We build cleaning machines and sell them through dealers, who also service them. Cities and campuses ask our dealers for a driverless battery street sweeper for paths, squares and kerbs that a ride-on machine serves badly.

1. Volume is 100 a year. Works cost is at most €14,000 each, and dedicated tooling at most €60,000 in all.
2. We are a sheet-metal and welding shop, with two people on final assembly.
3. Sweep at least 1,000 mm per pass, right up to a kerb, and take everything from sand to drinks cans.
4. Hold at least 50 litres and 40 kg of litter. One person takes the full container out, pulling no more than 250 N.
5. Raise no visible dust on dry paving, without water.
6. Run six hours on a charge from our dealers' 48 V, 30 A chargers. Travel at 6 km/h or more.
7. With a full load, climb wet or dry ramps of 10 degrees, up to 20 m long, and hold there without power. Two people must be able to push a dead machine away.
8. Be at most 1,700 mm long, 1,300 wide and 1,500 high, and weigh at most 400 kg empty, for service lifts and trailers. Turn round in one go within 3.2 m.
9. Work outdoors in rain, from -20 to 50 °C.
10. Have stop buttons within reach of a person behind it, and an obstacle stop that works without the navigation computer.
11. Carry our navigation kit on the roof: a lidar 109 mm across and 62 high, with a 1/4-20 screw and two 4 mm dowels 88 apart, and a satellite antenna 156 across with a 5/8-11 thread.
12. Let a dealer change any brush on site with hand tools in half an hour.

## Design

**What six hours and a ramp demand**

I plan on 300 kg empty. For loads I take 330 kg, since part weights tend to grow, plus 40 kg of litter.

- Energy: a 48 V, 100 Ah pack holds 4.8 kWh. Over six hours that allows 800 W, and I budget an average of 750 W.
- Ramp: 370 × 9.81 × sin 10° = 630 N, plus about 70 N of rolling drag.
- Front wheel: with the centre of mass about 0.35 m ahead of the rear axle and a 765 mm wheelbase, it carries 1.7 kN.
- Side brush: it stands outside the body, so I allow a 1.6 kN sideways knock.

**Choices that set the layout**

| Choice | Taken | Rejected, and why |
|---|---|---|
| Pick-up | Two 450 mm discs feed a 510 mm roller | Suction alone: a 150 mm duct at 20 m/s and 3 kPa needs 1.06 kW of air power. A full-width roller: bearings, drive and guard at its end leave a strip of about 110 mm at the kerb. |
| Bin | Behind the roller | Ahead of it: the steered wheel stands there. |
| Rear drive | Gearmotors on the deck, with chains | Motors on the axle line: two of 235 mm leave 60 mm between the side walls, where the bin belongs. |
| Steering | One steered front wheel | Castor and differential drive: a 5° cross-fall would cost 27 Nm at each rear wheel, of 35 Nm rated, just to run straight. |
| Hood | Rotomoulded nylon | An injection mould of this size would exceed the tooling budget. Hand lay-up costs a day's labour on each hood. |

**Over the roller and into the bin**

The discs stand 692 mm apart and sweep 1,142 mm. They reach 136 mm beyond the doors. On its stop screw each is tilted 5°, so it presses at the front and clears at the rear.

The roller turns against the wheels at 600 rpm. Its tips run at 8.8 m/s, enough to throw litter up a curved shroud, over the roller and into the bin. It floats on its own weight in a 30 mm slot at its actuator, and may wear from 280 to 210 mm.

A 250 W fan draws air through a pleated filter above the bin. A baffle knocks flying litter down first. A 50 Hz shaker cleans the filter, which hangs on soft rubber.

**Torque and force, axis by axis**

| Axis | Needs | Has |
|---|---|---|
| Each rear wheel | 700 N / 2 × 0.18 m = 63 Nm on the ramp | 35 Nm rated, 100 peak |
| Steering | 1.7 kN × 0.8 × 30 mm = 41 Nm at standstill | 55 Nm rated, through 100:1 |
| Side brush | 45 N × 0.5 × 0.225 m = 5 Nm | 6 Nm rated |
| Side lift | 80 N × 300 / 94 = 255 N | 750 N |
| Roller | 75 N × 0.5 × 0.14 m = 5.3 Nm | 7.5 Nm rated |
| Roller lift | 216 N, as if all at the roller, × 165 / 105 = 340 N | 750 N |

Each wheel's 5 Nm spring brake acts through 12:1 and 38:15, and holds 840 N at the tyre.

The structure follows:

- Rear stub axle, 30 mm: three times the static wheel load is 2.9 kN. At 78 mm it gives 85 MPa.
- Steering stem, 30 mm: a side force of 1.36 kN at the ground, 311 mm below the journal, gives 160 MPa. The lower 6206 bearing sees 7.1 kN, against about 11 kN static rating.
- Side-arm pin, 20 mm: the knock acts 323 mm ahead and 81 mm below. That is 533 Nm, or 680 MPa, so the pin is of tempered alloy steel and bolted in for exchange.

**A hundred a year in a sheet-metal shop**

| Pieces | Material | Process and what it asks |
|---|---|---|
| Deck, walls, cross plates, lugs | S235, mostly 5 and 8 mm | Laser-cut flat, MIG-welded, powder coated |
| Side arms, steering bridge, rack | S235, 4 mm | Laser and brake; inside radius 5 |
| Skirts, chain cases, motor boxes, cowl | DC01, 1.5 mm | Laser and brake; wide screw holes in skirts and cowl take up bending scatter |
| Bin, filter box | Aluminium 5052, mainly 3 mm | Laser and brake; bin and box seams welded |
| Hood | PA6, 4 mm | Rotomoulded, openings routed |
| Doors, arch, pedestal, canopy | ASA, 3 to 4 mm | Vacuum-formed and trimmed |
| Face panel; lamp lens | PC; acrylic | Vacuum-formed |
| Wheel and steering hubs, roller housings | Aluminium 6061 | Turned; bearing seats bored |
| Axles, pins, plugs | S355, C45, 42CrMo4 | Turned |
| Steering gears | C45 | Turned and hobbed |
| Flaps; seals | EPDM; foam | Laser-cut |
| Antenna cone, exhaust duct | PA12 | Powder-printed; no tool |

One hub serves both rear wheels and the steering head, so 300 a year share one set-up. The side arm is symmetrical and fits either side. The hood's six screws stand in 12 mm holes, which let the nylon move 3.5 mm each way.

Motors, actuators, brushes, wheels, chains, bearings, battery and all electronics but the controller board are bought.

**Power that drops, cables that move**

Power runs through a fuse, an isolator and two contactors in series. The tail buttons, the bin switch and a small lidar under the nose feed a safety relay. It drops both contactors and the brakes close, while the computer stays on.

Leads pass the deck in grommets and hang in loops at the moving arms. The hood's nose leads unplug at a junction box.

**Building it and getting back in**

The order is frame, rear drive, steering, roller, side brushes, filter box and fan, battery, electronics, hood, roof, then skirts and doors, filter and bin.

To change the roller, a dealer removes the right skirt (three screws), the idler arm (two bolts) and the chamber cover (five screws), in that order. Each disc has three screws, reached from below. With the bin out, four wing nuts release the filter.

**Check against the brief**

1. Cost and tooling: not costed. The rotomoulded hood, shared hub and flat welded plates serve them. A priced parts list and tool quotes must be set against €14,000 and €60,000 before release.
2. Shop: met by the laser-cut, bent and welded structure. Assembly time by two people is to be tested.
3. Sweeping: width met, 1,142 mm; kerb reach met. A 66 mm can passes the 76 mm rigid opening, but can jam over the bin's lip: the gap there is 70 mm, and only 58 under the ends of two battery screws. The lip must drop by 20 mm, which still leaves 55 litres; pick-up is then to be tested.
4. Bin: volume met, 60 litres. 40 kg is met at rest: spread over the 3 mm floor, it gives 38 MPa, against 65 for 5052 softened by welding. Jolts are to be tested. The pull, estimated at 200 N, is to be tested.
5. Dust: to be tested.
6. Speed met, 6.7 km/h. Six hours at the average of 750 W needs 4.5 of 4.8 kWh. With fan, roller and brushes always at the loads above, the drives alone take about 840 W before losses, and six hours is missed: that is 5.0 kWh. The pack must grow, at a cost in weight and deck room; losses, electronics and cold have to be added to size it, and the run is to be tested, above all in the cold. The present pack fills the deck between steering gear and rear motors, so a place for more cells is still to be found. The charging inlet suits 48 V and 30 A.
7. Ramps: climbing takes 63 of the 100 Nm peak, but rated torque covers only about 5°, so 20 m with a full load is to be tested, wet and dry. Wet holding nose-down needs a tyre friction of 0.41, as only the rear wheels brake: to be tested. At the ramp's foot the bin's wheels clear the ground by just 2 mm, and may touch as the tyres squash under load, so they must sit higher by more than that squash. Pushing is to be tested. The brakes' own levers lie behind doors with ten screws each, where two people without tools could not free them, so a cable leads from each lever to a T-handle on the tail. The handles lock, and the operator's staff have the key: a passer-by could otherwise send it down a ramp. The force to pull them is to be tested.
8. Size met: 1,510 × 1,142 × 1,333 mm with brushes raised. Turning met, 2.8 m. Mass is planned at 300 kg, perhaps 330, and is to be weighed. The larger pack comes on top: twice the present 45 kg would make 375 kg. That is too near 400 to count as met on estimates: the pack must be sized and the weights summed again, and the ramp, brake and axle sums redone.
9. Rain and temperature: to be tested. The pack must be above freezing to charge and has no heater; one must be added, unless the buyer can confirm frost-free charging.
10. Stop buttons: met, with two on the tail, 830 mm up. Obstacle stop: missed for low objects and at the flanks. The obstacle lidar signals the safety relay directly, and draws its 12 V from the converter at the relay's terminals: supplied through the computer, it would go blind with it. Its stop with a dead computer is to be tested. It looks forward, about 280 mm up, so lower objects and the flanks are left to the other sensors. That puts a child lying in its path at risk: stop sensors for low objects ahead and for both flanks must feed the relay too, which then needs more inputs. They must see far enough to stop in time, yet not stop for cans, kerbs or the rise of a ramp. Trials with a child-sized dummy among litter must show that they can tell these apart.
11. Navigation kit: screw and antenna thread met. The 4.5 mm dowel holes let the lidar turn 0.3° either way, and must be made to fit. Each of the canopy's four posts hides about 7° from the lidar, and the antenna up to 15° behind it; whether the navigation can spare that is still to be asked of the buyer.
12. Brush change: hand tools suffice; the time is to be tested.

The side-arm pin has no sure margin: a full 1.6 kN knock may leave it slightly bent. It must grow to 25 mm, with larger bushes, which brings the stress down to 350 MPa. The same knock passes through the brush motor's shaft and bearings, which is to be tested.

The model that follows has neither the larger pack of item 6 nor the added stop sensors and relay inputs of item 10 yet, nor the thicker pin, lower bin lip, higher bin wheels and fitted dowel holes, nor the pack heater of item 9, if needed. All must be made before release, and those in item 10 before any run among people.

design.py (build123d, millimetres) builds the pieces and their assembly, and ends with product, the parts list, where each made piece names the folder of its shop programs. Part 1 of 5:

FILE: design.py
import contextlib
import functools
import math

from build123d import *


# The nose points to -Y and the robot's left side to +X.
SIDES = (1, -1)
BASE = (Align.CENTER, Align.CENTER, Align.MIN)

# Hood: control net of the skin. Each row runs across the robot and gives (y, z) at the stations HOOD_X; the rows go from the chin over visor and roof to the tail.
HOOD_X = (0, 140, 255, 335, 380, 400, 416, 432, 448)
HOOD_ZONES = (1, 4, 7, 13, 17, 20, 22)  # the rows between chin, face, visor, roof, rear slope and tail
HOOD_NET = (
    [(-710, 147), (-701, 147), (-662, 147), (-606, 147), (-558, 148), (-531, 149), (-506, 151), (-472, 153), (-429, 155)],
    [(-721, 256), (-710, 256), (-670, 256), (-612, 256), (-563, 258), (-536, 260), (-510, 262), (-474, 263), (-427, 265)],
    [(-732, 365), (-719, 365), (-680, 365), (-622, 366), (-571, 368), (-542, 370), (-515, 372), (-475, 374), (-425, 374)],
    [(-710, 463), (-701, 463), (-670, 464), (-612, 467), (-557, 464), (-523, 461), (-488, 458), (-440, 453), (-382, 448)],
    [(-674, 561), (-669, 561), (-652, 564), (-599, 569), (-527, 561), (-469, 553), (-409, 543), (-334, 532), (-249, 522)],
    [(-638, 710), (-635, 710), (-629, 715), (-582, 717), (-499, 700), (-428, 680), (-355, 659), (-273, 638), (-187, 616)],
    [(-579, 829), (-575, 830), (-569, 836), (-522, 828), (-446, 802), (-377, 777), (-305, 750), (-223, 718), (-137, 687)],
    [(-535, 900), (-530, 898), (-520, 893), (-470, 885), (-398, 858), (-337, 833), (-268, 801), (-193, 764), (-113, 727)],
    [(-520, 939), (-513, 938), (-491, 929), (-436, 913), (-373, 888), (-307, 861), (-244, 828), (-175, 788), (-101, 748)],
    [(-569, 965), (-558, 964), (-526, 952), (-470, 932), (-393, 904), (-296, 879), (-227, 846), (-161, 803), (-92, 762)],
    [(-633, 995), (-621, 992), (-586, 977), (-530, 953), (-447, 919), (-295, 894), (-213, 858), (-150, 814), (-83, 772)],
    [(-642, 1018), (-631, 1014), (-596, 995), (-541, 969), (-457, 935), (-290, 910), (-200, 868), (-139, 824), (-74, 781)],
    [(-627, 1037), (-615, 1031), (-581, 1010), (-526, 984), (-443, 951), (-271, 922), (-185, 878), (-124, 833), (-62, 789)],
    [(-540, 1040), (-532, 1034), (-506, 1014), (-458, 987), (-381, 957), (-230, 928), (-149, 892), (-92, 846), (-35, 801)],
    [(-350, 1057), (-346, 1050), (-331, 1029), (-302, 998), (-244, 967), (-146, 941), (-83, 911), (-33, 868), (16, 824)],
    [(-130, 1081), (-128, 1072), (-120, 1047), (-101, 1013), (-67, 983), (-14, 961), (25, 936), (59, 902), (93, 863)],
    [(151, 1090), (151, 1083), (151, 1062), (155, 1032), (164, 1003), (178, 986), (192, 967), (206, 942), (220, 912)],
    [(451, 1082), (451, 1080), (452, 1064), (452, 1038), (449, 1015), (444, 1002), (438, 990), (433, 974), (427, 956)],
    [(615, 1069), (615, 1067), (616, 1057), (611, 1035), (600, 1014), (590, 1001), (578, 990), (563, 977), (543, 960)],
    [(670, 1040), (670, 1036), (670, 1026), (668, 1009), (654, 991), (642, 978), (626, 967), (602, 954), (570, 940)],
    [(670, 930), (670, 930), (670, 930), (670, 925), (660, 920), (648, 915), (632, 910), (608, 900), (576, 890)],
    [(670, 700), (670, 700), (670, 700), (670, 700), (660, 700), (648, 700), (632, 700), (608, 700), (576, 700)],
    [(670, 260), (670, 260), (670, 260), (670, 260), (660, 260), (648, 260), (632, 260), (608, 260), (576, 260)],
    [(670, -180), (670, -180), (670, -180), (670, -180), (660, -180), (648, -180), (632, -180), (608, -180), (576, -180)],
)
HOOD_WALL = 4
FLANK_X, FLANK_KNEE, FLANK_R = 424, 640, 1250  # the flank is upright to the knee and curves in above it
CHIN_Z, NOTCH_Z, DECK_Z, TAIL_Y = 322, 436, 400, 670
HOOD_FLOOR = ((-800, CHIN_Z), (-643, CHIN_Z, 45), (-624, NOTCH_Z, 10), (-330, NOTCH_Z, 12), (-294, DECK_Z, 22), (800, DECK_Z), (800, 100), (-800, 100))
SHOULDER_R, HOOD_RIM_R = 20, 10
FLOOR_WINDOW = ((230, -550, 30), (230, -278, 20), (372, -278, 20), (372, 632, 40))  # wholly over the deck
NOSE_SEAL = ((240, -560, 10), (240, -300), (268, -300), (268, -588, 38))
HATCH = ((-185, 505, 30), (570, 505, 30), (570, 935, 30), (-75, 780, 30), (-245, 575, 30))
HOOD_SCREWS = [(s * x, y) for s in SIDES for x, y in ((395, -130), (395, 220), (200, 646))]
HOOD_SCREW_HOLE, HOOD_WASHER = 12, (5.3, 25, 1.5)  # the hood may grow or shrink 3.5 at each screw

# Face: half outlines in (x, z), with corner radii
FACE_WINDOW = ((264, 730, 26), (265, 868, 18), (151, 868, 14), (110, 840, 8))
LAMP_BAR = ((87, 522, 4.5), (87, 541, 4.5))
LAMP_HOOK = ((151, 541, 4.5), (262, 541, 30), (243, 452, 52), (94, 452, 4.5), (94, 470, 4.5), (228, 470, 36), (239, 523, 13), (151, 523, 4.5))
FACE_PANEL = ((281, 714), (281, 884))
LAMP_LENS = ((278, 442), (278, 557))
LAMP_BOARD = ((262, 450, 10), (262, 548, 10))
BOND, PANEL_T = 0.1, 3  # glue line; formed plastic panels
BED = 2.5  # elastic bed under the panes, which shears as the hood moves
CAMERA_Z, CAMERA_HOLE, SONAR_HOLE, SONAR_GRIP = 413, 24, 18, 0.15
NOSE_SONARS = [(s * x, z) for s in SIDES for x, z in ((73, 411), (226, 409), (350, 525))]
DOOR_SONAR = (-350, 402)
TAIL_SONARS = [(x, 455) for x in (-290, -100, 100, 290)]

# Side doors, in (y, z)
DOOR = ((612, 1005, 10), (-105, 836, 25), (-318, 566, 20), (-446, 440, 8), (-466, 430, 2), (-431, 367, 4), (395, 367, 20), (465, 394, 80), (612, 400, 8))
DOOR_RETURN = ((-459, 432), (-423, 367))  # along this line the door turns in behind the brush box
DOOR_STRIP = ((600, 998, 4), (-102, 831, 22), (-309, 565, 25), (-218, 455, 18), (600, 455, 4), (600, 493, 4), (-201, 493, 8), (-266, 571, 12), (-86, 793, 10), (600, 960, 4))
RIBS = (((-112, 716), (560, 882)), ((-116, 623), (556, 796)), ((-120, 527), (552, 701)))
RIB_R, RIB_SINK = 13, 5.5
RIB_DIVE = ((-0.025, 10), (0.02, 3), (0.08, 0), (0.2, 0), (0.35, 0), (0.5, 0), (0.65, 0), (0.8, 0), (0.92, 0), (0.98, 3), (1.025, 10))  # share of the length, depth
STRIP_SCREWS = ((-185, 694), (116, 862), (500, 955), (-150, 474), (200, 474), (550, 474))
DOOR_SCREWS = ((-316, 546), (-398, 470), (596, 630), (596, 830))

# Roof: lidar under its canopy, arch and antenna
LIDAR_Y, PLINTH_Z, PEDESTAL_Z, MAST_HOLE = -137, 1084, 1150, 160
PLINTH = ((0, 1000), (180, 1000), (180, 1045), (96, PLINTH_Z, 12), (0, PLINTH_Z))
PEDESTAL = ((0, 1070), (93, 1070), (82, PEDESTAL_Z, 8), (0, PEDESTAL_Z))
ARCH_T, ARCH_Z, ARCH_R, ARCH_CROWN_R, ARCH_APEX = 4, 1144, 519, 300, 17
ARCH_SEAT = ((0, 1080), (110, 1080), (86, PEDESTAL_Z + ARCH_T, 10), (0, PEDESTAL_Z + ARCH_T))
ARCH_PLAN = ((-356, -42, 20), (0, -128, 500), (356, -42, 20), (356, 42, 20), (0, 128, 500), (-356, 42, 20))
ARCH_SCREW_X, ARCH_SCREW_Y = 338, 22
LIDAR_D, LIDAR_H, LIDAR_PLATE_D, LIDAR_DOWEL_X = 109, 62, 150, 44
POSTS = [(s * 65, y) for s in SIDES for y in (-18, 18)]
POST_D, POST_WALL, POST_L, STANDOFF_L = 8, 1.5, 113, 50
FOAM_T, FOAM_GAP = 10, 7  # foam seals, free and squeezed
ROOF_SEAL_T, ROOF_SEAL_GAP = 20, 13  # under the pedestal, where the hood's height may be 5 out
GROMMET_HOLE = {3: 9, 5: 12, 7: 14}  # by the cable that the grommet grips
ROOF_CABLE_HOLES = (((0, 62), GROMMET_HOLE[7]), ((-25, 59), GROMMET_HOLE[3]))
CANOPY_Z, CANOPY_H, CANOPY_FULLNESS = 1250, 80, 2.4
CANOPY_PLAN = ((0, -170), (75, -160), (135, -92), (184, -12), (180, 18), (112, 120), (50, 245), (0, 262))
ANTENNA_Y, ANTENNA_Z, CONE_H, ANTENNA_D = 450, 1085, 104, 156
ANTENNA_PAD = ((0, 1030), (110, 1030), (110, 1062), (54, ANTENNA_Z, 12), (0, ANTENNA_Z))
ANTENNA_THREAD = 15.875  # 5/8-11 UNC survey thread

# Service panel on the tail, in (x, z)
SERVICE_PANEL = ((220, 490, 15), (220, 900, 15))
GASKET_WINDOW, GASKET_T, GASKET_GAP = ((192, 518, 5), (192, 872, 5)), 3, 2
SERVICE_SCREWS = [(x, 695 + z) for x in (-206, 0, 206) for z in (-191, 0, 191) if x or z]
STOP_BUTTONS, ISOLATOR, SOCKETS = ((160, 830), (-160, 830)), (-80, 730), ((20, 730), (110, 730))
BUZZER, EXHAUST, EXHAUST_D, EXHAUST_HOLE = (0, 830), (0, 588), 104, 127
RELEASE_HANDLES = ((150, 640), (-150, 640))  # left and right brake
PANEL_HOLE, TAIL_HOLE = 22.3, 50  # IEC 60947-5-1 D22 mounting hole

# Welded frame
PLATE, SHEET, THIN, HEAVY = 5, 3, 1.5, 10
UNDER = DECK_Z - PLATE
WALL_X, DECK_X, FRONT_Y, SHOULDER_Y, REAR_Y, SILL_Z, BUMPER_Z = 270, 422, -585, -325, 665, 45, 197
INNER_X = WALL_X - PLATE
BULKHEAD_Y, GUSSETS, DOUBLER_T = -155, (245, REAR_Y - PLATE / 2), 8
CABLE_HOLES, CABLE_HOLE_D, LEAD_PITCH, FRONT_LEAD_Y = ((300, -255), (-300, -255)), 30, 8, -520
LIFT_LEAD, SWITCH_LEAD = (-355, 170), (-355, 218)
CLIP_TALL, TALL_CLIPS = 40.5, [(x, -196) for x in (-130, -45, 45, 130)]
CLEAR = {3: 3.4, 4: 4.5, 5: 5.5, 6: 6.6, 8: 9, 10: 11}
WIDE_M5, RIVET_NUT_HOLE = 6.6, 7  # the wide hole takes up the scatter of bent pieces
LUG_GAP, EYE_D, SLOT_W = 20, 6.2, 6.3
SLOT_LUG_T = 4  # a sliding pin's nut seats on its shoulder with 2 of end play, and cannot clamp the slotted lugs

# Skirts, in (y, z)
SKIRT_X, SKIRT_Z, SKIRT_LEAN, SKIRT_RIM = 423, 380, 3, 16
SKIRT = ((-402, SKIRT_Z), (-388, 255), (-263, 58), (208, 58), (328, SKIRT_Z))
SKIRT_SCREWS, SKIRT_SCREW_Z = (-295, -25, 270), 338

# Wheels and their chain drives
REAR_AXLE_Y, TYRE_D, TYRE_W, RIM_D = 465, 360, 94, 246
AXLE_Z = TYRE_D / 2
HUB_X, HUB_L, HUB_PILOT, HUB_PCD, HUB_FACES = 288, 92, 72, 100, (8, 78)
B6204, B6206 = (20, 47, 14, 28.6), (30, 62, 16, 40.4)  # ISO 15 bore, outside, width; inner ring's shoulder
CHAIN_PITCH, CHAIN_ROLLER, CHAIN_LINKS, CHAIN_TEETH, CHAIN_C, TOOTH_W = 12.7, 8.51, 80, (15, 38), 336.5, 7.2  # ISO 606 08B-1
CHAIN_X = HUB_X + HUB_FACES[0] - TOOTH_W / 2
DRIVE_X, DRIVE_Z, DRIVE_PCD, DRIVE_PILOT = 260, 470, 104, 46  # the face of each wheel's gearmotor
CHAIN_LEAN = math.degrees(math.acos((DRIVE_Z - AXLE_Z) / CHAIN_C))
DRIVE_Y = REAR_AXLE_Y - CHAIN_C * math.sin(math.radians(CHAIN_LEAN))
TAKE_UP = (-2, 14)  # each gearmotor slides along its chain: 2.8% of wear, and more than the pitch by which a chain is shortened
DRIVE_BRACKET_Y, DRIVE_BRACKET, SPROCKET_COVER_SCREWS = 324, (204, 145), ((-86, 128), (86, 128))
CHAIN_CASE = ((-205, UNDER - AXLE_Z), (-67, -92), (93, -92), (93, 40), (-40, UNDER - AXLE_Z))  # about the axle
CASE_SCREWS, CASE_STANDOFF = ((-100, 170), (72, -71)), 30
SPROCKET_L = 28
RELEASE_Z, RELEASE_L = -192, 115  # the lever that frees each brake for pushing, from the gearmotor's face and axis
CABLE_STOP_Z, CABLE_R = -150, 102  # the stop for the sheath of its pull cable, likewise

# Steering
STEER_Y, STEER_RANGE, FRONT_TYRE_D, FRONT_TYRE_W = -300, 70, 250, 76
CROWN_Z, FORK_GAP, FRONT_HUB_W = 262, 96, 80
AXLE_HEAD = 27  # the axle's head and its sleeve, in the fork's legs
MODULE, GEAR_TEETH, PINION_TEETH, BACKLASH = 2, 90, 18, 0.1
PINION_Y = STEER_Y - MODULE * (GEAR_TEETH + PINION_TEETH) / 2
GEAR_Z, GEAR_H, PINION_Z, PINION_PIN, STEM_KEY = DECK_Z + 3, 30, 411, 33, 156
BRIDGE_H, BRIDGE_T, BRIDGE_Y = 60, 4, (-452, -266)
BRIDGE_SCREWS = [(s * 127, y) for s in SIDES for y in (-435, -285)]
STEER_MOTOR_PCD, ANGLE_SENSOR_PITCH = 70, 44
STEER_STOP = (80, -11)  # the crown's finger meets its front edge at 74 degrees
DECK_RIB_X, DECK_RIB_H = 64, 80

# Side brushes; their sizes hold with the arm level
BRUSH_X, BRUSH_Y, BRUSH_D, BRUSH_H, DISC_D, DISC_Z, BRUSH_PCD, BRUSH_PIN = 346, -518, 450, 113, 206, 141, 48, 26
BOX_W, BOX_L, BOX_Z, BOX_H = 120, 135, 187, 166
ARM_PIVOT, ARM_W, ARM_Z, ARM_H, ARM_T = (-195, 222), 92, 189, 58, 4
ARM_SLOPE = 3  # degrees down when the brush's front edge just touches
ARM_DIP, ARM_LIFT = 2, 10  # degrees from there: on its stop screw the brush is tilted 5, presses 19 at its front and is 19 clear at its rear
BOX_SCREWS, BRUSH_MOTOR_PCD = ((0, ARM_Z + 24), (0, ARM_Z + 46)), 56
ARM_LUG_H, DECK_LUG_H = 32, 28
ARM_EYE, DECK_EYE = (-308, ARM_Z + ARM_T + ARM_LUG_H), (-215, UNDER - DECK_LUG_H)
ARM_FLOAT, ARM_SLOT = 16, 240  # length and direction of the slot in which the arm rides up past its actuator: 90 at the brush's front edge
STOP_Y, STOP_Z = -300, 137
BUSH_D, BUSH_FLANGE = 23, 1.5

# Roller, its arms and its belt
ROLLER, ROLLER_D, ROLLER_L, ROLLER_PIVOT = (40, 140), 280, 510, (-125, 255)
ROLLER_DIP, ROLLER_LIFT = 15, 11  # degrees from where a new roller just touches: it can be worn from 280 to 210, and lifted 34
ROLLER_FLOAT, ROLLER_SLACK = 30, 10  # the slot at the actuator's tail, and how far the pin stands along it at work: the running roller rests on the road with 75 N, free to sink 15 and rise 34
ROLLER_ARM_X, CROSS_SHAFT_L, CROSS_PIN_X, ARM_HUB_D, ARM_HUB_L = 292, 644, 312, 39, 50
LEVEL_SCREWS = ((-126, 292), (-127, 314))
CHAMBER_R, COVER_R = 150, 178
COVER_SCREWS = [(ROLLER[0] + 165 * math.cos(math.radians(a)), ROLLER[1] + 165 * math.sin(math.radians(a))) for a in range(4, 180, 43)]
HOUSING_X, HOUSING_PCD, HOUSING_PILOT, HOUSING_L = 284, 72, 58, 36
PLUG_L, PLUG_FLANGE, LUG_PIN, PULLEY_KEY = 30, 56, 20, 108
BELT_PITCH, BELT_W, BELT_TEETH, BELT_C, PULLEY_X, PULLEY_L = 5, 15, (24, 60), 368.9, HOUSING_X + HOUSING_L, 28  # HTD 950-5M-15
BELT_LEAN, ROLLER_MOTOR_HOLES = 14, 92  # the motor stands above, between the pivot and the roller, where nearly half its weight bears on the roller
GUARD_W, GUARD_SPAN, GUARD_STANDOFF, GUARD_SCREWS = 112, (-54, 205), 60, ((0, 90), (0, 180))
COWL, COWL_SIZE, COWL_LEAD = (266, -47), (200, 278, 200), (-4, -124)
COWL_SCREWS = [(s * 55, e * (COWL_SIZE[1] / 2 + 13)) for s in SIDES for e in SIDES]
LEVER_EYE, LIFT_EYE, LIFT_X = (-129, 360), (80, 360), -ROLLER_ARM_X - LUG_GAP / 2
FLAP_T, FLAP_Z, STRIP_W = 4, 4, 24
SIDE_FLAP, FRONT_FLAP, REAR_FLAP = (2 * COVER_R, 115, 3, 76), (526, 160, 4, 100), (526, 160, 4, 80)  # length, screw pitch, screws, top edge
FINGERS, FINGER_Z = 15, 15
SHROUD_FOOT, SHROUD_LEAN, SHROUD_FLAT, SHROUD_R, SHROUD_ARC, SHROUD_T = (BULKHEAD_Y + PLATE, 78), 22, 128, 318, 60, 2
ACTUATOR_ROD, ACTUATOR_TAIL, LONG_TAIL = 108, 20, 45  # shut, the side actuators measure 155 from eye to eye, the roller's 180

# Bin, filter and fan
BIN_X, BIN_Z, BIN_TOP, BIN_LIP, BIN_T = 262, 55, 389, 325, 3  # 60 litres up to the lip
BIN_Y = (208, REAR_Y + FOAM_GAP)  # pushed home; the foam then brings it back onto the plungers
BIN_RAKE = (24, 6)  # how far the sides' top edge has fallen at their front and at the grip
BIN_STEP, BIN_WHEEL_D, BIN_LUG_H = (72, 96), 60, 36
BIN_WHEELS = [(s * 195, y, BIN_STEP[1] - BIN_LUG_H) for s in SIDES for y in (BIN_Y[0] + BIN_STEP[0] / 2, BIN_Y[1] - BIN_STEP[0] / 2)]
RAIL_SIZE, RAIL_SCREWS, LINER_SINK = (35, 385, PLATE), [(0, y) for y in (-160, 0, 160)], 10
SILL_Y, SILL_TOP, BAFFLE_Y = BIN_Y[0] - FOAM_GAP - PLATE, 136, 352
BIN_SWITCH, BIN_SWITCH_L = (SWITCH_LEAD[1], 350), 50
BIN_FACE_X, LATCH_X, PLUNGER, PLUNGER_TRAVEL = 280, 284, (700, 340), 12
HANDLE_W, HANDLE_OUT, HANDLE_Z, HANDLE_D, HANDLE_R = 300, 70, 340, 14, 42
FILTER_Y, FILTER_SIZE, PLENUM_SIZE = 497, (380, 220, 80), (456, 256, 150)
FILTER_STUDS, BOBBIN_H, FILTER_FLANGE = [(s * 217, FILTER_Y + y) for s in SIDES for y in (-75, 75)], 15, 6
FILTER_Z = UNDER - BOBBIN_H - FILTER_FLANGE
PLENUM_SCREWS = [(s * 246, FILTER_Y + y) for s in SIDES for y in (-95, 95)]
FAN_X, FAN_INLET, FAN_OUTLET, FAN_SPOUT = -75, 110, (76, 68), 130
DUCT_L = TAIL_Y + GASKET_GAP - FILTER_Y - FAN_SPOUT - FOAM_GAP
FAN_SCREWS = ((20, 108), (105, -95), (-105, 95), (-105, -95))
SHAKER_SCREWS, SHAKER_H, SHAKER_LEAD_X = ((0, -30), (0, 30)), 26, 130

# Battery and electrics
BATTERY_Y, BATTERY_SIZE = 5, (240, 370, 370)
BATTERY_SCREWS, BATTERY_FOOT = [(s * 90, BATTERY_Y + e * 201) for s in SIDES for e in SIDES], 8
RACK_X, RACK_L, RACK_T, SHELF_Z = 128, 340, 4, 829
SHELF_TOP = SHELF_Z + RACK_T
RACK_FEET = [(s * 148, BATTERY_Y + y) for s in SIDES for y in (-140, 140)]
SHELF_SCREWS = [(s * 104, BATTERY_Y + y) for s in SIDES for y in (-150, 150)]
RACK_COLUMNS, RACK_ROWS, UNIT_PITCH, UNIT_H = (-80, 80), (545, 655, 765), 130, 40
COMPUTER, MAIN_FUSE, BOARD = (110, -40), (-105, 85), (-110, -50)
SECOND_CONTACTOR, JUNCTION_BOX = (-305, 85), (-185, -360)
BOARD_SIZE, BOARD_HOLES, BOARD_LIFT = (100, 80, 1.6), (90, 70), 8
BOARD_PLUGS = {"supply": (-30, 33), "stop": (-12, 33), "right bus": (8, 33), "battery": (28, 33), "sonar": (-28, -33), "lamp": (-10, -33), "left bus": (8, -33), "computer": (28, -33)}
BOARD_COVER_PITCH, SOCKET_PITCH, CONTACT_DEPTH, BATTERY_PLUG_X, BATTERY_PLUG_Y = 148, 25, 42, 55, 155
FRONT_LIDAR_Y, FRONT_LIDAR_Z, FRONT_LEAD_Z = -632, 316, 306
LIDAR_BRACKET_SCREWS = ((-18, 345), (18, 345))

# Half sections (r, z) of the turned pieces
TIGHT = 0.01  # on the radius of a bearing's N7 housing; half of it on a k5 shaft
SEAT_6204 = B6204[1] / 2 - TIGHT
SEAT_6206 = B6206[1] / 2 - 1.5 * TIGHT  # P7, so that the aluminium hub still grips at 50 C; the bearings have C3 play for it
STUB_AXLE = ((0, 0), (14.5, 0), (15, 0.5), (15, 5), (29, 5), (29, 11), (19, 11), (19, 23), (15, 23), (15, 113.5), (14, 114.5), (0, 114.5))
STEM = ((0, 0), (14.5, 0), (15, 0.5), (15, 10), (24, 10), (24, 34), (19, 39), (19, 49), (15, 49), (15, 169.5), (14, 170.5), (0, 170.5))
ARM_PIN = ((0, 0), (9.5, 0), (10, 0.5), (10, 12.5), (24, 12.5), (24, 20.5), (15, 20.5), (15, 32.7), (10, 32.7), (10, 127.3), (9, 128.3), (0, 128.3))
FRONT_AXLE = ((0, 0), (13, 0), (AXLE_HEAD / 2, 0.5), (AXLE_HEAD / 2, 17.5), (13, 18), (10 - TIGHT, 18), (10 - TIGHT, 113.5), (8.5, 115), (0, 115))  # g6: the inner rings stand still
AXLE_SLEEVE = ((10.6, 0), (13, 0), (AXLE_HEAD / 2, 0.5), (AXLE_HEAD / 2, 9.5), (17, 9.5), (17, 14.5), (13.5, 14.5), (13.5, 17.5), (10.6, 17.5), (10.05, 17), (10.05, 0.5))
BEARING_HUB = ((31.7, 0), (35.3, 0), (36, 0.7), (36, 8), (58.5, 8), (59.5, 9), (59.5, 77), (58.5, 78), (36, 78), (36, 91.3), (35.3, 92), (31.7, 92), (SEAT_6206, 91.3), (SEAT_6206, 76), (27, 76), (27, 16), (SEAT_6206, 16), (SEAT_6206, 0.7))
BEARING_SPACER = ((16, 0), (19, 0), (19, 20), (26.6, 20), (26.6, 40), (19, 40), (19, 60), (16, 60), (15.2, 59.2), (15.2, 0.8))  # its collar keeps it within 0.4 of the hub's axis
WHEEL_SPACER = ((11, 0), (13.5, 0), (13.5, 16), (19.6, 16), (19.6, 36), (13.5, 36), (13.5, 52), (11, 52), (10.2, 51.2), (10.2, 0.8))
ROLLER_SPACER = ((10.1, 0), (13.5, 0), (13.5, 8), (10.1, 8))
CROSS_SHAFT = ((0, 0), (8.5, 0), (10, 1.5), (10, CROSS_SHAFT_L - 1.5), (8.5, CROSS_SHAFT_L), (0, CROSS_SHAFT_L))
GEAR_BLANK = ((15.7, 0), (20, 0), (20, 10), (92, 10), (92, GEAR_H), (15.7, GEAR_H), (15.01, GEAR_H - 0.7), (15.01, 0.7))
PINION_BLANK = ((7.5, 0), (20, 0), (20, 24), (14, 24), (14, 40.5), (13.5, 41), (7.5, 41), (7.01, 40.5), (7.01, 0.5))
BRUSH_HUB = ((8.5, 0), (31.5, 0), (32, 0.5), (32, 7), (31, 8), (14, 8), (14, 37), (13, 38), (8.5, 38), (8.01, 37.5), (8.01, 0.5))
ARM_HUB = ((10.7, 0), (19, 0), (ARM_HUB_D / 2, 0.5), (ARM_HUB_D / 2, ARM_HUB_L - 0.5), (19, ARM_HUB_L), (10.7, ARM_HUB_L), (10.05, ARM_HUB_L - 0.7), (10.05, 0.7))
HOUSING = ((24, 0), (28.5, 0), (HOUSING_PILOT / 2, 0.5), (HOUSING_PILOT / 2, 18), (43.5, 18), (44, 18.5), (44, 35.5), (43.5, HOUSING_L), (24, HOUSING_L), (SEAT_6204, 35.5), (SEAT_6204, 22), (20, 22), (20, 14), (SEAT_6204, 14), (SEAT_6204, 0.5))
ROLLER_PLUG = ((0, 0), (23, 0), (24.9, 2), (24.9, PLUG_L), (PLUG_FLANGE / 2, PLUG_L), (PLUG_FLANGE / 2, 35), (14, 35), (14, 59), (10, 59))
DRIVE_PLUG = (*ROLLER_PLUG, (10, 121.8), (9.3, 122.5), (0, 122.5))
IDLER_PLUG = (*ROLLER_PLUG, (10, 93.8), (9.3, 94.5), (0, 94.5))


# ---------------------------------------------------------------- sketch helpers

def both_sides(half):
    """A whole outline from its half at +x."""
    return [*half, *((-c[0], *c[1:]) for c in reversed(half) if c[0])]


def anticlockwise(corners):
    corners = list(corners)
    area = sum(a[0] * b[1] - a[1] * b[0] for a, b in zip(corners, corners[1:] + corners[:1]))
    return corners if area > 0 else corners[::-1]


def turns(corners):
    """For each corner (x, y, radius): its point, the directions in and out, its radius, and 1 for a left turn or -1."""
    points = [Vector(*c[:2]) for c in corners]
    for k, (p, c) in enumerate(zip(points, corners)):
        a, b = (p - points[k - 1]).normalized(), (points[(k + 1) % len(points)] - p).normalized()
        yield p, a, b, c[2] if c[2:] else 0, math.copysign(1, a.cross(b).Z)


def outline(corners):
    """The face inside a polygon with rounded corners."""
    ends, edges = [], []
    for p, a, b, r, _ in turns(anticlockwise(corners)):
        reach = r * abs(a.cross(b).Z) / (1 + a.dot(b))
        ends.append((p - a * reach, a, p + b * reach, r))
    for k, (start, way, end, r) in enumerate(ends):
        edges.append(Edge.make_line(ends[k - 1][2], start))
        if r:
            edges.append(Edge.make_tangent_arc(start, way, end))
    return Face(Wire(edges))


def grown(corners, by):
    """The same outline moved outward, with its radii concentric."""
    moved = []
    for p, a, b, r, hand in turns(anticlockwise(corners)):
        q = p + Vector(a.Y + b.Y, -a.X - b.X) * (by / (1 + a.dot(b)))
        moved.append((q.X, q.Y, r and r + hand * by))
    return moved


def thinned(profile, by):
    """A half section moved inward everywhere but along its axis."""
    return [(c[0] and g[0], *g[1:]) for c, g in zip(anticlockwise(profile), grown(profile, -by))]


def folded(points, t):
    """Section of bent sheet: the metal lies left of the points, and each inside radius is 1.25 t."""
    near, far = [], []
    for k, (p, a, b, _, hand) in enumerate(turns(points)):
        bend = 0 < k < len(points) - 1
        a, b = (a, b) if bend else (a, a) if k else (b, b)
        q = p + Vector(-a.Y - b.Y, a.X + b.X) * (t / (1 + a.dot(b)))
        near.append((p.X, p.Y, bend * t * (1.75 + hand / 2)))
        far.append((q.X, q.Y, bend * t * (1.75 - hand / 2)))
    return outline(near + far[::-1])


def flange(height, t):
    """Section of a square flange whose bend starts at the origin, on the sheet's outer face."""
    r = 2.25 * t
    return folded(((-1, 0), (r, 0), (r, height)), t)


def rimmed_sheet(corners, holes, rim):
    """A thin sheet along the frame, with a rim folded toward -x on each edge but the closing one."""
    points = [Vector(0, *c) for c in corners]
    with BuildPart() as sheet:
        with BuildSketch(Plane.YZ):
            add(outline(corners))
            for place, d in holes:
                with Locations(place):
                    Circle(d / 2, mode=Mode.SUBTRACT)
        extrude(amount=-THIN)
        for a, b in zip(points, points[1:]):
            way = (b - a).normalized()
            with BuildSketch(Plane(a + way * 2, x_dir=way.cross(Vector(1, 0, 0)), z_dir=way)):
                add(flange(rim, THIN))
            extrude(amount=(a - b).length - 4)
    return sheet.part


def flat_piece(shape, thickness):
    with BuildPart() as piece:
        extrude(shape, amount=thickness)
    return piece.part


def at(point, way=(0, 0, 1), x_way=None):
    """The place of a piece whose own z axis points that way."""
    return Plane(point, x_dir=x_way or ((0, 1, 0) if abs(Vector(way).X) > 0.999999 else Vector(1, 0, 0).project_to_plane(Plane((0, 0, 0), z_dir=way))), z_dir=way).location


def ring_of(d, count, start=0):
    return [(d / 2 * math.cos(math.radians(start + k * 360 / count)), d / 2 * math.sin(math.radians(start + k * 360 / count))) for k in range(count)]


def turned(profile):
    with BuildPart() as piece:
        with BuildSketch(Plane.XZ):
            add(outline(profile))
        revolve(axis=Axis.Z)
    return piece.part


def drilled(d, depth, pitch):
    """A blind tapped hole that runs down from z = 0: thread, run-out and the drill's point."""
    r, end = (d - pitch) / 2, depth + 3 * pitch
    return turned(((0, 0), (d / 2, 0), (d / 2, -depth), (r, -depth), (r, -end), (0, -end - 0.6 * r)))


# ---------------------------------------------------------------- hood and its trim

def blend(points, t):
    """The point at t on the smooth curve that a row of control points pulls on."""
    i = min(int(t), len(points) - 3)
    s = t - i
    weights = ((1 - s) ** 3, 3 * s ** 3 - 6 * s * s + 4, -3 * s ** 3 + 3 * s * s + 3 * s + 1, s ** 3)
    return [sum(w * c for w, c in zip(weights, axis)) / 6 for axis in zip(*points[i - 1:i + 3])]


@functools.cache
def hood_section(across):
    return [blend([(math.copysign(HOOD_X[abs(j)], j), *row[abs(j)]) for j in range(-8, 9)], across) for row in HOOD_NET]


def hood_point(along, across):
    return Vector(*blend(hood_section(across), along))


def under(surface, u, v, depth):
    """The point that lies depth below a surface."""
    p = surface(u, v)
    return p - (surface(u, v + 0.0001) - p).cross(surface(u + 0.0001, v) - p).normalized() * depth


def even_spline(points):
    return Edge.make_spline(points, parameters=list(range(len(points))))


@functools.cache
def hood_skin(depth):
    """Nose, visor, roof and tail as one loft from flank to flank."""
    sections = []
    for j in range(29):
        points = [under(hood_point, 1 + i / 3, 1 + j / 2, depth) for i in range(64)]
        if j in (0, 28):
            points = [Vector(math.copysign(HOOD_X[-2] - 0.92 * depth, p.X), p.Y, p.Z) for p in points]
        zones = [even_spline(points[3 * a - 3:3 * b - 2]) for a, b in zip(HOOD_ZONES, HOOD_ZONES[1:])]
        sections.append(Wire([*zones, Edge.make_line(points[-1], points[0])]))
    return Solid.make_loft(sections)


def nose_layer(rows, depth, thickness=None):
    """A layer under the nose between two rows of the net; without a thickness, all that lies behind it."""
    sections = []
    for j in range(13):
        front, back = ([under(hood_point, rows[0] + i / 3, 5 + j / 2, d) for i in range(round(3 * (rows[1] - rows[0])) + 1)] for d in (depth, depth + (thickness or 0)))
        if not thickness:
            back = [Vector(p.X, hood_point(rows[1], 5).Y + 20, p.Z) for p in front]
        if j in (0, 12):
            front, back = ([Vector(front[0].X, p.Y, p.Z) for p in row] for row in (front, back))
        sections.append(Wire([even_spline(front), Edge.make_line(front[-1], back[-1]), even_spline(back[::-1]), Edge.make_line(back[0], front[0])]))
    return Solid.make_loft(sections)


def on_hood(start, way):
    """Where a line from outside meets the skin, with z pointing out of it."""
    point, normal = hood_skin(0).find_intersection_points(Axis(start, way))[0]
    return at(point, normal * -math.copysign(1, normal.dot(Vector(way))))


def on_flank(y, z, side=1):
    lean = math.asin(max(z - FLANK_KNEE, 0) / FLANK_R)
    return at((side * (FLANK_X - FLANK_R * (1 - math.cos(lean))), y, z), (side * math.cos(lean), 0, math.sin(lean)), (0, 1, 0))


def on_tail(x, z):
    return at((x, TAIL_Y, z), (0, 1, 0))


def on_panel(x, z):
    """On the back of the service panel."""
    return on_tail(x, z) * Pos(0, 0, GASKET_GAP)


def flank_section(out, low=200, inner=0, angle=30):
    """Half the cross-section inside the flank, moved outward by out."""
    with BuildSketch() as section:
        with BuildLine():
            bow = CenterArc((FLANK_X - FLANK_R, FLANK_KNEE), FLANK_R + out, 0, angle)
            Polyline(bow @ 1, (inner, (bow @ 1).Y), (inner, low), (FLANK_X + out, low), bow @ 0)
        make_face()
    return section.sketch


@functools.cache
def arch_seats():
    """The arch's four screws: each seat on the arch, and the place below it on the roof."""
    seats = []
    for side in SIDES:
        for y in (-ARCH_SCREW_Y, ARCH_SCREW_Y):
            swing, roll = side * math.asin(ARCH_SCREW_X / ARCH_R), math.asin((y - ARCH_APEX) / ARCH_CROWN_R)
            spoke = Vector(math.sin(swing), 0, math.cos(swing))
            normal = spoke * math.cos(roll) + Vector(0, math.sin(roll), 0)
            point = Vector(0, LIDAR_Y + ARCH_APEX, ARCH_Z - ARCH_R) + spoke * (ARCH_R - ARCH_CROWN_R) + normal * ARCH_CROWN_R
            roof = Plane(on_hood(point, -normal))
            seats.append((at(point, normal), at(roof.origin, normal, tuple(roof.z_dir - normal * roof.z_dir.dot(normal)))))
    return seats


@functools.cache
def hood_holes():
    """The hood's round holes, by diameter."""
    nuts = [on_flank(y, z, s) for s in SIDES for y, z in STRIP_SCREWS + DOOR_SCREWS] + [roof for _, roof in arch_seats()]
    nuts += [on_tail(*p) for p in SERVICE_SCREWS] + [at((x, y, DECK_Z), (0, 0, -1)) for x, y in HOOD_SCREWS]
    return {RIVET_NUT_HOLE: nuts,
            SONAR_HOLE: [on_hood((x, -900, z), (0, 1, 0)) for x, z in NOSE_SONARS] + [on_tail(*p) for p in TAIL_SONARS],
            CAMERA_HOLE: [on_hood((0, -900, CAMERA_Z), (0, 1, 0))],
            TAIL_HOLE: [on_tail(*p) for p in (*STOP_BUTTONS, ISOLATOR, *SOCKETS, BUZZER, *RELEASE_HANDLES)],
            EXHAUST_HOLE: [on_tail(*EXHAUST)],
            17: [Pos(0, ANTENNA_Y, ANTENNA_Z)]}


@functools.cache
def hood_body(depth):
    with BuildPart() as body:
        add(hood_skin(depth))
        with BuildSketch(Plane.XZ):
            add(flank_section(-depth))
            mirror(about=Plane.YZ)
        extrude(amount=900, both=True, mode=Mode.INTERSECT)
        flanks = [face for face in body.faces() if face.geom_type != GeomType.BSPLINE and abs(face.normal_at().X) > 0.8]
        fillet([e for face in flanks for e in face.edges().filter_by(GeomType.BSPLINE) if (e @ 0.5).Z > 300], SHOULDER_R - depth)
        with BuildSketch(Plane.YZ) as floor:  # chin, notch over the brush boxes, floor
            add(outline(grown(HOOD_FLOOR, depth)))
        extrude(amount=500, both=True, mode=Mode.SUBTRACT)
        rim = [e for e in body.edges() if all(floor.sketch.wire().distance_to((0, (e @ k).Y, (e @ k).Z)) < 0.01 for k in (0.1, 0.5, 0.9))]
        fillet([e for e in rim if e.geom_type != GeomType.LINE or abs((e % 0).X) < 0.99], HOOD_RIM_R - depth)
        add([Pos(0, y) * turned(thinned(boss, depth)) for y, boss in ((LIDAR_Y, PLINTH), (ANTENNA_Y, ANTENNA_PAD))])
    return body.part


def nose_windows():
    return [both_sides(FACE_WINDOW), both_sides(LAMP_BAR), *([(s * x, z, r) for x, z, r in LAMP_HOOK] for s in SIDES)]


def make_hood():
    with BuildPart() as openings:
        with BuildSketch(Plane.YZ):
            add(outline(HATCH))
        extrude(amount=500, both=True)
        with BuildSketch(Plane.XY.offset(DECK_Z - 20)):
            add(outline(both_sides(FLOOR_WINDOW)))
        extrude(amount=70)
        with BuildSketch(Plane.XZ.offset(480)):
            add([outline(window) for window in nose_windows()])
        extrude(amount=300)
        with Locations((0, LIDAR_Y, PLINTH_Z)):
            Cylinder(MAST_HOLE / 2, 20)
    with BuildPart() as hood:
        add(hood_body(0))
        add(hood_body(HOOD_WALL), mode=Mode.SUBTRACT)
        drills = [Solid.make_cylinder(d / 2, 12, Plane(place).offset(-8)) for d, places in hood_holes().items() for place in places]
        add([*openings.solids(), *drills], mode=Mode.SUBTRACT)
    return hood.part


def nose_panel(rows, half, depth, thickness, windows=()):
    with BuildPart() as panel:
        add(nose_layer(rows, depth, thickness))
        with BuildSketch(Plane.XZ):
            add(outline(both_sides(half)))
            for window in windows:
                add(outline(grown(window, 1)), mode=Mode.SUBTRACT)
        extrude(amount=800, mode=Mode.INTERSECT)
    return panel.part


FACE_ROWS, LAMP_ROWS = (4 + 2 / 3, 7 + 1 / 3), (2 + 1 / 3, 4 + 1 / 3)


def make_face_panel():
    return nose_panel(FACE_ROWS, FACE_PANEL, HOOD_WALL + BED, PANEL_T)


def make_lamp_lens():
    return nose_panel(LAMP_ROWS, LAMP_LENS, HOOD_WALL + BED, PANEL_T)


def make_face_bed():
    return nose_panel(FACE_ROWS, FACE_PANEL, HOOD_WALL, BED, nose_windows()[:1])


def make_lens_bed():
    return nose_panel(LAMP_ROWS, LAMP_LENS, HOOD_WALL, BED, nose_windows()[1:])


def make_lamp_panel():
    return nose_panel(LAMP_ROWS, LAMP_BOARD, HOOD_WALL + BED + BOND + PANEL_T, 2)


def door_rib(start, end, r):
    """A round rib that follows the flank and dives into it at both ends."""
    run = Vector(*end) - Vector(*start)
    centres = [(on_flank(start[0] + run.X * k, start[1] + run.Y * k) * Pos(0, 0, -RIB_SINK - dive)).position for k, dive in RIB_DIVE]
    return Solid.make_loft([Wire.make_circle(r, Plane(centre, x_dir=(-1, 0, 0), z_dir=(0, run.X, run.Y))) for centre in centres])


@functools.cache
def door_body(out):
    """The left door's form: flank, three ribs and the return at its toe."""
    top, toe = (Vector(FLANK_X + PANEL_T, *p) for p in DOOR_RETURN)
    with BuildPart() as body:
        with BuildSketch(Plane.XZ.offset(-640)):
            add(flank_section(out, 340, 350, 18))
        extrude(amount=1140)
        with BuildSketch(Plane(toe, x_dir=(1, 0, 0), z_dir=top - toe)):
            add(outline(grown(((0, 0, 10), (-104, -60), (-104, -200), (20, -200), (20, 40), (0, 40)), PANEL_T - out)))
        extrude(amount=250, both=True, mode=Mode.SUBTRACT)
        add([door_rib(*ends, RIB_R + out) for ends in RIBS])
    return body.part


@functools.cache
def make_left_door():
    with BuildPart() as door:
        add(door_body(PANEL_T))
        with BuildSketch(Plane.YZ.offset(355)):
            add(outline(DOOR))
        extrude(amount=100, mode=Mode.INTERSECT)
        add(door_body(0), mode=Mode.SUBTRACT)
        with Locations(*(on_flank(*p) for p in STRIP_SCREWS + DOOR_SCREWS)):
            Cylinder(CLEAR[6] / 2, 20, mode=Mode.SUBTRACT)
        with Locations(on_flank(*DOOR_SONAR)):
            Cylinder(SONAR_HOLE / 2, 20, mode=Mode.SUBTRACT)
    return door.part


def make_right_door():
    return mirror(make_left_door(), Plane.YZ)


@functools.cache
def make_left_door_strip():
    """The raised border, under whose screws the door's edge is pressed onto the hood."""
    with BuildPart() as prism:
        with BuildSketch(Plane.XZ):
            add(flank_section(PANEL_T))
        extrude(amount=700, both=True)
        with BuildSketch(Plane.YZ):
            add(outline(DOOR_STRIP))
        extrude(amount=500, mode=Mode.INTERSECT)
    with BuildPart() as strip:
        add([Solid.thicken(face, PANEL_T) for face in prism.faces() if face.normal_at().X > 0.9])
        with Locations(*(on_flank(*p) for p in STRIP_SCREWS)):
            Cylinder(CLEAR[6] / 2, 20, mode=Mode.SUBTRACT)
    return strip.part


def make_right_door_strip():
    return mirror(make_left_door_strip(), Plane.YZ)


def make_left_hatch_seal():
    """Its foot is stuck inside the hatch's edge, and its bulb reaches through to press on the door; drawn as it is squeezed, from 12 to 8."""
    layers = []
    for outer, inner, proud, sunk in ((9, -10, -HOOD_WALL, -HOOD_WALL - 4), (-0.5, -10, 0.5, -HOOD_WALL - 1)):
        with BuildPart() as layer:
            with BuildSketch(Plane.XZ):
                add(flank_section(proud))
                add(flank_section(sunk), mode=Mode.SUBTRACT)
            extrude(amount=700, both=True)
            with BuildSketch(Plane.YZ):
                add(outline(grown(HATCH, outer)))
                add(outline(grown(HATCH, inner)), mode=Mode.SUBTRACT)
            extrude(amount=500, mode=Mode.INTERSECT)
        layers.append(layer.part)
    with BuildPart() as seal:
        add(layers)
    return seal.part


def make_right_hatch_seal():
    return mirror(make_left_hatch_seal(), Plane.YZ)


def make_nose_seal():
    """Closes the gap between the deck and the hood's raised front floor; drawn as it is squeezed, from 50 to 36."""
    with BuildPart() as seal:
        with BuildSketch(Plane.XY.offset(DECK_Z)):
            add(outline(both_sides(NOSE_SEAL)))
        extrude(amount=50)
        with BuildSketch(Plane.YZ):
            add(outline(grown(HOOD_FLOOR, 0.5)))
        extrude(amount=WALL_X, both=True, mode=Mode.INTERSECT)
    return seal.part


@functools.cache
def arch_body(depth):
    """A crowned bow across the roof, with the lidar's seat at its top."""
    with BuildPart() as body:
        with BuildSketch(Location((0, ARCH_APEX, ARCH_Z - ARCH_R), (0, -50, 0)) * Plane.YZ.location):
            with BuildLine():
                crown = CenterArc((0, ARCH_R - ARCH_CROWN_R), ARCH_CROWN_R - depth, 60, 60)
                Polyline(crown @ 1, ((crown @ 1).X, 0), ((crown @ 0).X, 0), crown @ 0)
            make_face()
        revolve(axis=Axis((0, 0, ARCH_Z - ARCH_R), (0, 1, 0)), revolution_arc=100)
        add(turned(thinned(ARCH_SEAT, depth)))
    return body.part


def make_roof_arch():
    with BuildPart() as arch:
        add(arch_body(0))
        with BuildSketch(Plane.XY.offset(970)):
            add(outline(ARCH_PLAN))
        extrude(amount=200, mode=Mode.INTERSECT)
        add(arch_body(ARCH_T), mode=Mode.SUBTRACT)
        with BuildSketch(Plane.XY.offset(PEDESTAL_Z)):
            Circle(7)  # room for the head of the lidar's screw
            add(roof_holes(CLEAR[5]))
        extrude(amount=ARCH_T, both=True, mode=Mode.SUBTRACT)
        with Locations(*(Pos(0, -LIDAR_Y) * seat for seat, _ in arch_seats())):
            Cylinder(CLEAR[6] / 2, 14, mode=Mode.SUBTRACT)
    return arch.part


def make_lidar_pedestal():
    with BuildPart() as pedestal:
        add(turned(PEDESTAL))
        split(bisect_by=Plane.XY.offset(PLINTH_Z + ROOF_SEAL_GAP))
        add(turned(thinned(PEDESTAL, ARCH_T)), mode=Mode.SUBTRACT)
        extrude(roof_holes(CLEAR[5]), amount=PEDESTAL_Z, mode=Mode.SUBTRACT)
    return pedestal.part


def make_pedestal_seal():
    """Keeps rain out of the hole for the mast, and takes up the scatter between mast and hood."""
    return make_ring(MAST_HOLE - 8, MAST_HOLE + 26, ROOF_SEAL_T)


def roof_holes(post_hole):
    with BuildSketch() as holes:
        with Locations(*POSTS):
            Circle(post_hole / 2)
        for place, d in ROOF_CABLE_HOLES:
            with Locations(place):
                Circle(d / 2)
    return holes.sketch


def make_lidar_plate():
    """One carries the lidar on its 1/4-20 screw and two dowels, the other the canopy."""
    with BuildPart() as plate:
        with BuildSketch():
            Circle(LIDAR_PLATE_D / 2)
            Circle(CLEAR[6] / 2, mode=Mode.SUBTRACT)
            add(roof_holes(CLEAR[4]), mode=Mode.SUBTRACT)
            with GridLocations(2 * LIDAR_DOWEL_X, 0, 2, 1):
                Circle(CLEAR[4] / 2, mode=Mode.SUBTRACT)
        extrude(amount=PLATE)
    return plate.part


def make_canopy_post():
    return make_ring(POST_D - 2 * POST_WALL, POST_D, POST_L)


def canopy_point(around, size):
    plan = both_sides(CANOPY_PLAN)
    x, y = blend(plan + plan[:4], 1 + around)
    return Vector(x * size, y * size, CANOPY_H * (1 - size ** CANOPY_FULLNESS) + 0.3)


@functools.cache
def canopy_body(depth):
    """A kite-shaped dome that runs on a little below the canopy's rim."""
    sections = []
    for k in range(11):
        points = [under(canopy_point, i / 3, 1.1 - k / 10, depth) for i in range(42)]
        if k in (0, 10):
            points = [Vector(p.X, p.Y, CANOPY_H - depth if k else -20 - 0.6 * depth) for p in points]
        sections.append(Wire([Edge.make_spline(points, periodic=True, parameters=list(range(43)))]))
    return Solid.make_loft(sections)


def make_canopy():
    with BuildPart() as canopy:
        add(canopy_body(0))
        split(bisect_by=Plane.XY)
        add(canopy_body(PANEL_T), mode=Mode.SUBTRACT)
        with Locations((0, 0, CANOPY_H)):
            Hole(CLEAR[5] / 2)
    return canopy.part


def make_canopy_collar():
    """Bonded under the canopy, it stands on the rim of the plate; its tabs between the nuts keep the canopy from turning."""
    r = LIDAR_PLATE_D / 2
    with BuildPart() as collar:
        with Locations((0, 0, CANOPY_H - PANEL_T - STANDOFF_L)):
            add(make_ring(2 * (r - PANEL_T), 2 * r, STANDOFF_L))
            with GridLocations(2 * (r - 7), 0, 2, 1):
                Box(10, 27, 5, align=BASE)
        add(canopy_body(PANEL_T + BOND), mode=Mode.INTERSECT)
    return collar.part


def make_antenna_cone():
    return turned(((48, 0), (47, 6), (22, 66), (14, 72), (14, CONE_H), (8.4, CONE_H), (8.4, 0), (13, 0), (13, 62), (19, 62), (44, 0)))


def make_service_panel():
    with BuildPart() as panel:
        with BuildSketch(Plane.XZ):
            add(outline(both_sides(SERVICE_PANEL)))
            with Locations(*STOP_BUTTONS, ISOLATOR, *SOCKETS, BUZZER, *RELEASE_HANDLES):
                Circle(PANEL_HOLE / 2, mode=Mode.SUBTRACT)
            with Locations(*SERVICE_SCREWS):
                Circle(CLEAR[6] / 2, mode=Mode.SUBTRACT)
            for x in range(-45, 46, 9):  # the grille has more free area than the fan's outlet
                with Locations((EXHAUST[0] + x, EXHAUST[1])):
                    SlotOverall(round(math.sqrt(EXHAUST_D ** 2 - 4 * x * x)), 6, rotation=90, mode=Mode.SUBTRACT)
        extrude(amount=-SHEET)
    return panel.part


def make_panel_gasket():
    with BuildPart() as gasket:
        with BuildSketch(Plane.XZ):
            add(outline(both_sides(SERVICE_PANEL)))
            add(outline(both_sides(GASKET_WINDOW)), mode=Mode.SUBTRACT)
            with Locations(*SERVICE_SCREWS):
                Circle(CLEAR[6] / 2, mode=Mode.SUBTRACT)
        extrude(amount=-GASKET_T)
    return gasket.part


def duct_mouth():
    with BuildSketch() as mouth:
        RectangleRounded(FAN_OUTLET[0] + 18, FAN_OUTLET[1] + 18, 12)
        RectangleRounded(*FAN_OUTLET, 3, mode=Mode.SUBTRACT)
    return mouth.sketch


def make_exhaust_duct():
    """Leads the fan's air past the electrics to the grille; its floor falls outward, so rain runs back out."""
    with BuildPart() as duct:
        Cylinder(EXHAUST_D / 2 + 10, PANEL_T, align=BASE)
        with BuildSketch(Plane.XY.offset(DUCT_L)):
            add(duct_mouth())
        extrude(amount=-PANEL_T)
        for wall, mode in ((PANEL_T, Mode.ADD), (0, Mode.SUBTRACT)):
            with BuildSketch():
                RectangleRounded(EXHAUST_D + 2 * wall, EXHAUST_D + 2 * wall, EXHAUST_D / 2 + wall - 3)
            with BuildSketch(Plane.XY.offset(DUCT_L)):
                RectangleRounded(FAN_OUTLET[0] + 2 * wall + 1, FAN_OUTLET[1] + 2 * wall + 1, 3 + wall)
            loft(mode=mode)
    return duct.part


def make_duct_seal():
    return flat_piece(duct_mouth(), FOAM_T)


@functools.cache
def make_left_skirt():
    return rimmed_sheet([(y, z - SKIRT_Z) for y, z in SKIRT], [((y, SKIRT_SCREW_Z - SKIRT_Z), CLEAR[6]) for y in SKIRT_SCREWS], SKIRT_RIM)


def make_right_skirt():
    return mirror(make_left_skirt(), Plane.YZ)


def make_deck():
    with BuildPart() as deck:
        with BuildSketch():
            add(outline(both_sides(((WALL_X, FRONT_Y - PLATE), (WALL_X, SHOULDER_Y, 10), (DECK_X, SHOULDER_Y, 6), (DECK_X, 620, 20), (385, REAR_Y, 20)))))
            with Locations((0, STEER_Y)):
                Circle(HUB_PILOT / 2 + 0.15, mode=Mode.SUBTRACT)
                with PolarLocations(HUB_PCD / 2, 4, 45):
                    Circle(CLEAR[8] / 2, mode=Mode.SUBTRACT)
            with Locations(*BATTERY_SCREWS):
                Circle(CLEAR[8] / 2, mode=Mode.SUBTRACT)
            with Locations(*BRIDGE_SCREWS, *RACK_FEET, *FILTER_STUDS, *PLENUM_SCREWS, *((COWL[0] + x, COWL[1] + y) for x, y in COWL_SCREWS)):
                Circle(5 / 2, mode=Mode.SUBTRACT)  # M5
            with Locations(SECOND_CONTACTOR, JUNCTION_BOX), GridLocations(0, UNIT_PITCH, 1, 2):
                Circle(4 / 2, mode=Mode.SUBTRACT)  # M4
            with Locations(*HOOD_SCREWS):
                Circle(HOOD_SCREW_HOLE / 2, mode=Mode.SUBTRACT)
            with Locations(*CABLE_HOLES):
                Circle(CABLE_HOLE_D / 2, mode=Mode.SUBTRACT)
            with Locations((0, FRONT_LEAD_Y), LIFT_LEAD, SWITCH_LEAD):
                Circle(GROMMET_HOLE[5] / 2, mode=Mode.SUBTRACT)
            with Locations(*TALL_CLIPS):
                Circle(6 / 2, mode=Mode.SUBTRACT)
            with Locations((0, FILTER_Y)):
                RectangleRounded(FILTER_SIZE[0] + 8, FILTER_SIZE[1] + 8, 5, mode=Mode.SUBTRACT)
            with Locations(*((s * CHAIN_X, 340) for s in SIDES)):
                RectangleRounded(30, 150, 8, mode=Mode.SUBTRACT)  # chains, under the sprocket covers
            with Locations((319, -18)):
                RectangleRounded(66, 196, 5, mode=Mode.SUBTRACT)  # drive arm and belt, under the cowl
        extrude(amount=PLATE)
    return deck.part


def make_side_wall():
    with BuildPart() as wall:
        with BuildSketch(Plane.YZ):
            add(outline(((FRONT_Y, UNDER), (FRONT_Y, BUMPER_Z), (-285, BUMPER_Z, 15), (-285, 110, 10), (-220, SILL_Z, 10), (REAR_Y, SILL_Z), (REAR_Y, UNDER))))
            with Locations((ROLLER[0], 0)):
                SlotCenterToCenter(2 * ROLLER[1], 2 * CHAMBER_R, rotation=90, mode=Mode.SUBTRACT)
            for place, d in (((REAR_AXLE_Y, AXLE_Z), 30.2), (ARM_PIVOT, 21), (ROLLER_PIVOT, BUSH_D), (BIN_SWITCH, 18)):
                with Locations(place):
                    Circle(d / 2, mode=Mode.SUBTRACT)
            with Locations(*COVER_SCREWS):
                Circle(5 / 2, mode=Mode.SUBTRACT)  # M5
        extrude(amount=PLATE / 2, both=True)
    return wall.part


def cross_plate(half_width, low, high, taps, holes=()):
    """A plate across the frame, with its front face at y = 0 and M5 threads."""
    with BuildPart() as plate:
        with BuildSketch(Plane.XZ):
            add(outline(both_sides(((half_width, low), (half_width, high)))))
            for place, d in (*((p, 5) for p in taps), *holes):
                with Locations(place):
                    Circle(d / 2, mode=Mode.SUBTRACT)
        extrude(amount=-PLATE)
    return plate.part


def flap_screws(flap):
    _, pitch, count, top = flap
    return [((k - (count - 1) / 2) * pitch, top - STRIP_W / 2) for k in range(count)]


def make_bumper():
    return cross_plate(WALL_X, BUMPER_Z, UNDER, LIDAR_BRACKET_SCREWS, [((0, FRONT_LEAD_Z), GROMMET_HOLE[5])])


def make_bulkhead():
    return cross_plate(INNER_X, FRONT_FLAP[3] - STRIP_W, UNDER, flap_screws(FRONT_FLAP))


def make_sill():
    """Closes the chamber behind the roller: it carries the trailing flap, and the bin seals against it."""
    return cross_plate(INNER_X, REAR_FLAP[3] - STRIP_W, SILL_TOP, flap_screws(REAR_FLAP))


def make_sill_seal():
    with BuildPart() as seal:
        Box(REAR_FLAP[0], 20, FOAM_T, align=BASE)
    return seal.part


def make_shroud():
    """The roller brushes forward, and throws the litter up this sheet, over itself and into the bin."""
    with BuildPart() as shroud:
        Box(2 * INNER_X, SHROUD_FLAT, SHROUD_T, align=(Align.CENTER, Align.MIN, Align.MIN))
        revolve(shroud.faces().sort_by(Axis.Y)[-1], Axis((0, SHROUD_FLAT, SHROUD_T + SHROUD_R), (1, 0, 0)), SHROUD_ARC)
    return shroud.part


def make_baffle():
    """Knocks the flying litter down before it reaches the filter."""
    return cross_plate(235, BIN_LIP + 22, UNDER, ())


def make_gusset():
    """Braces the side wall against the deck, in front of each rear wheel and behind it."""
    with BuildPart() as plate:
        with BuildSketch(Plane.XZ):
            add(outline(((0, 110), (112, 140, 20), (112, UNDER), (0, UNDER))))
        extrude(amount=PLATE / 2, both=True)
    return plate.part


def upright_plate(corners, thickness, holes=(), slots=()):
    """A plate along the frame. holes: (place, diameter); slots: (start, length, direction, width)."""
    with BuildPart() as plate:
        with BuildSketch(Plane.YZ):
            add(outline(corners))
            for place, d in holes:
                with Locations(place):
                    Circle(d / 2, mode=Mode.SUBTRACT)
            for start, length, direction, width in slots:
                with Locations(Location(start, direction) * Pos(length / 2, 0)):
                    SlotCenterToCenter(length, width, mode=Mode.SUBTRACT)
        extrude(amount=thickness / 2, both=True)
    return plate.part


def make_axle_plate():
    """Carries the stub axle's moment up to the deck, and is the back of the chain case."""
    return upright_plate(CHAIN_CASE, DOUBLER_T, [((0, 0), 2 * max(r for r, _ in STUB_AXLE) + 0.2), *((p, 5) for p in CASE_SCREWS)])


def make_drive_bracket():
    wide, high = DRIVE_BRACKET
    slack = Location((DRIVE_Y - DRIVE_BRACKET_Y, DRIVE_Z - DECK_Z), 90 + CHAIN_LEAN) * Pos(TAKE_UP[0], 0)
    holes = [((0, 0), DRIVE_PILOT + 0.3), *((p, CLEAR[8]) for p in ring_of(DRIVE_PCD, 4))]
    return upright_plate(both_sides(((wide / 2, 0), (wide / 2, high, 3))), DOUBLER_T, [(p, 5) for p in SPROCKET_COVER_SCREWS],
                         [((slack * Pos(p)).position, TAKE_UP[1] - TAKE_UP[0], 90 + CHAIN_LEAN, d) for p, d in holes])


@functools.cache
def make_left_chain_case():
    """Keeps stones and twigs from the chain; water leaves by its lower corners."""
    return rimmed_sheet([c[:2] for c in grown(CHAIN_CASE, -0.5)], [((0, 0), 123), *((p, CLEAR[5]) for p in CASE_SCREWS)], CASE_STANDOFF + 1)


def make_right_chain_case():
    return mirror(make_left_chain_case(), Plane.YZ)


def make_sprocket_cover():
    """With the drive bracket, it shuts the chain's slot off from the electrics."""
    y, z = DRIVE_BRACKET[0] / 2, DRIVE_BRACKET[1]
    return rimmed_sheet(((y, 0.5), (y, z), (-y, z), (-y, 0.5)), [(p, CLEAR[5]) for p in SPROCKET_COVER_SCREWS], GUARD_STANDOFF + 1)


def make_bin_rail():
    with BuildPart() as rail:
        Box(*RAIL_SIZE, align=BASE)
        with Locations(*RAIL_SCREWS):
            Hole(4 / 2)  # M4
    return rail.part


def make_rail_liner():
    with BuildPart() as liner:
        Box(RAIL_SIZE[0] - 2, *RAIL_SIZE[1:], align=BASE)
        with Locations(*((x, y, PLATE) for x, y in RAIL_SCREWS)):
            CounterSinkHole(CLEAR[4] / 2, LINER_SINK / 2, counter_sink_angle=90)
    return liner.part


def make_latch_bracket():
    reach = REAR_Y - PLUNGER[0]
    return upright_plate(((reach, -28), (20, -20, 12), (20, 20, 12), (reach, 28)), PLATE, [((0, 0), 16)])  # M16 x 1.5


def make_skirt_tab():
    with BuildPart() as tab:
        with BuildSketch(Plane.YZ):
            add(outline(both_sides(((20, SKIRT_SCREW_Z - SKIRT_Z - 16, 6), (20, UNDER - SKIRT_Z - 0.35)))))
            with Locations((0, SKIRT_SCREW_Z - SKIRT_Z)):
                Circle(5 / 2, mode=Mode.SUBTRACT)  # M5
        extrude(amount=PLATE / 2, both=True)
    return tab.part


def eye_plate(high):
    return upright_plate(both_sides(((15, -high), (10, 10, 9))), PLATE, [((0, 0), EYE_D)])
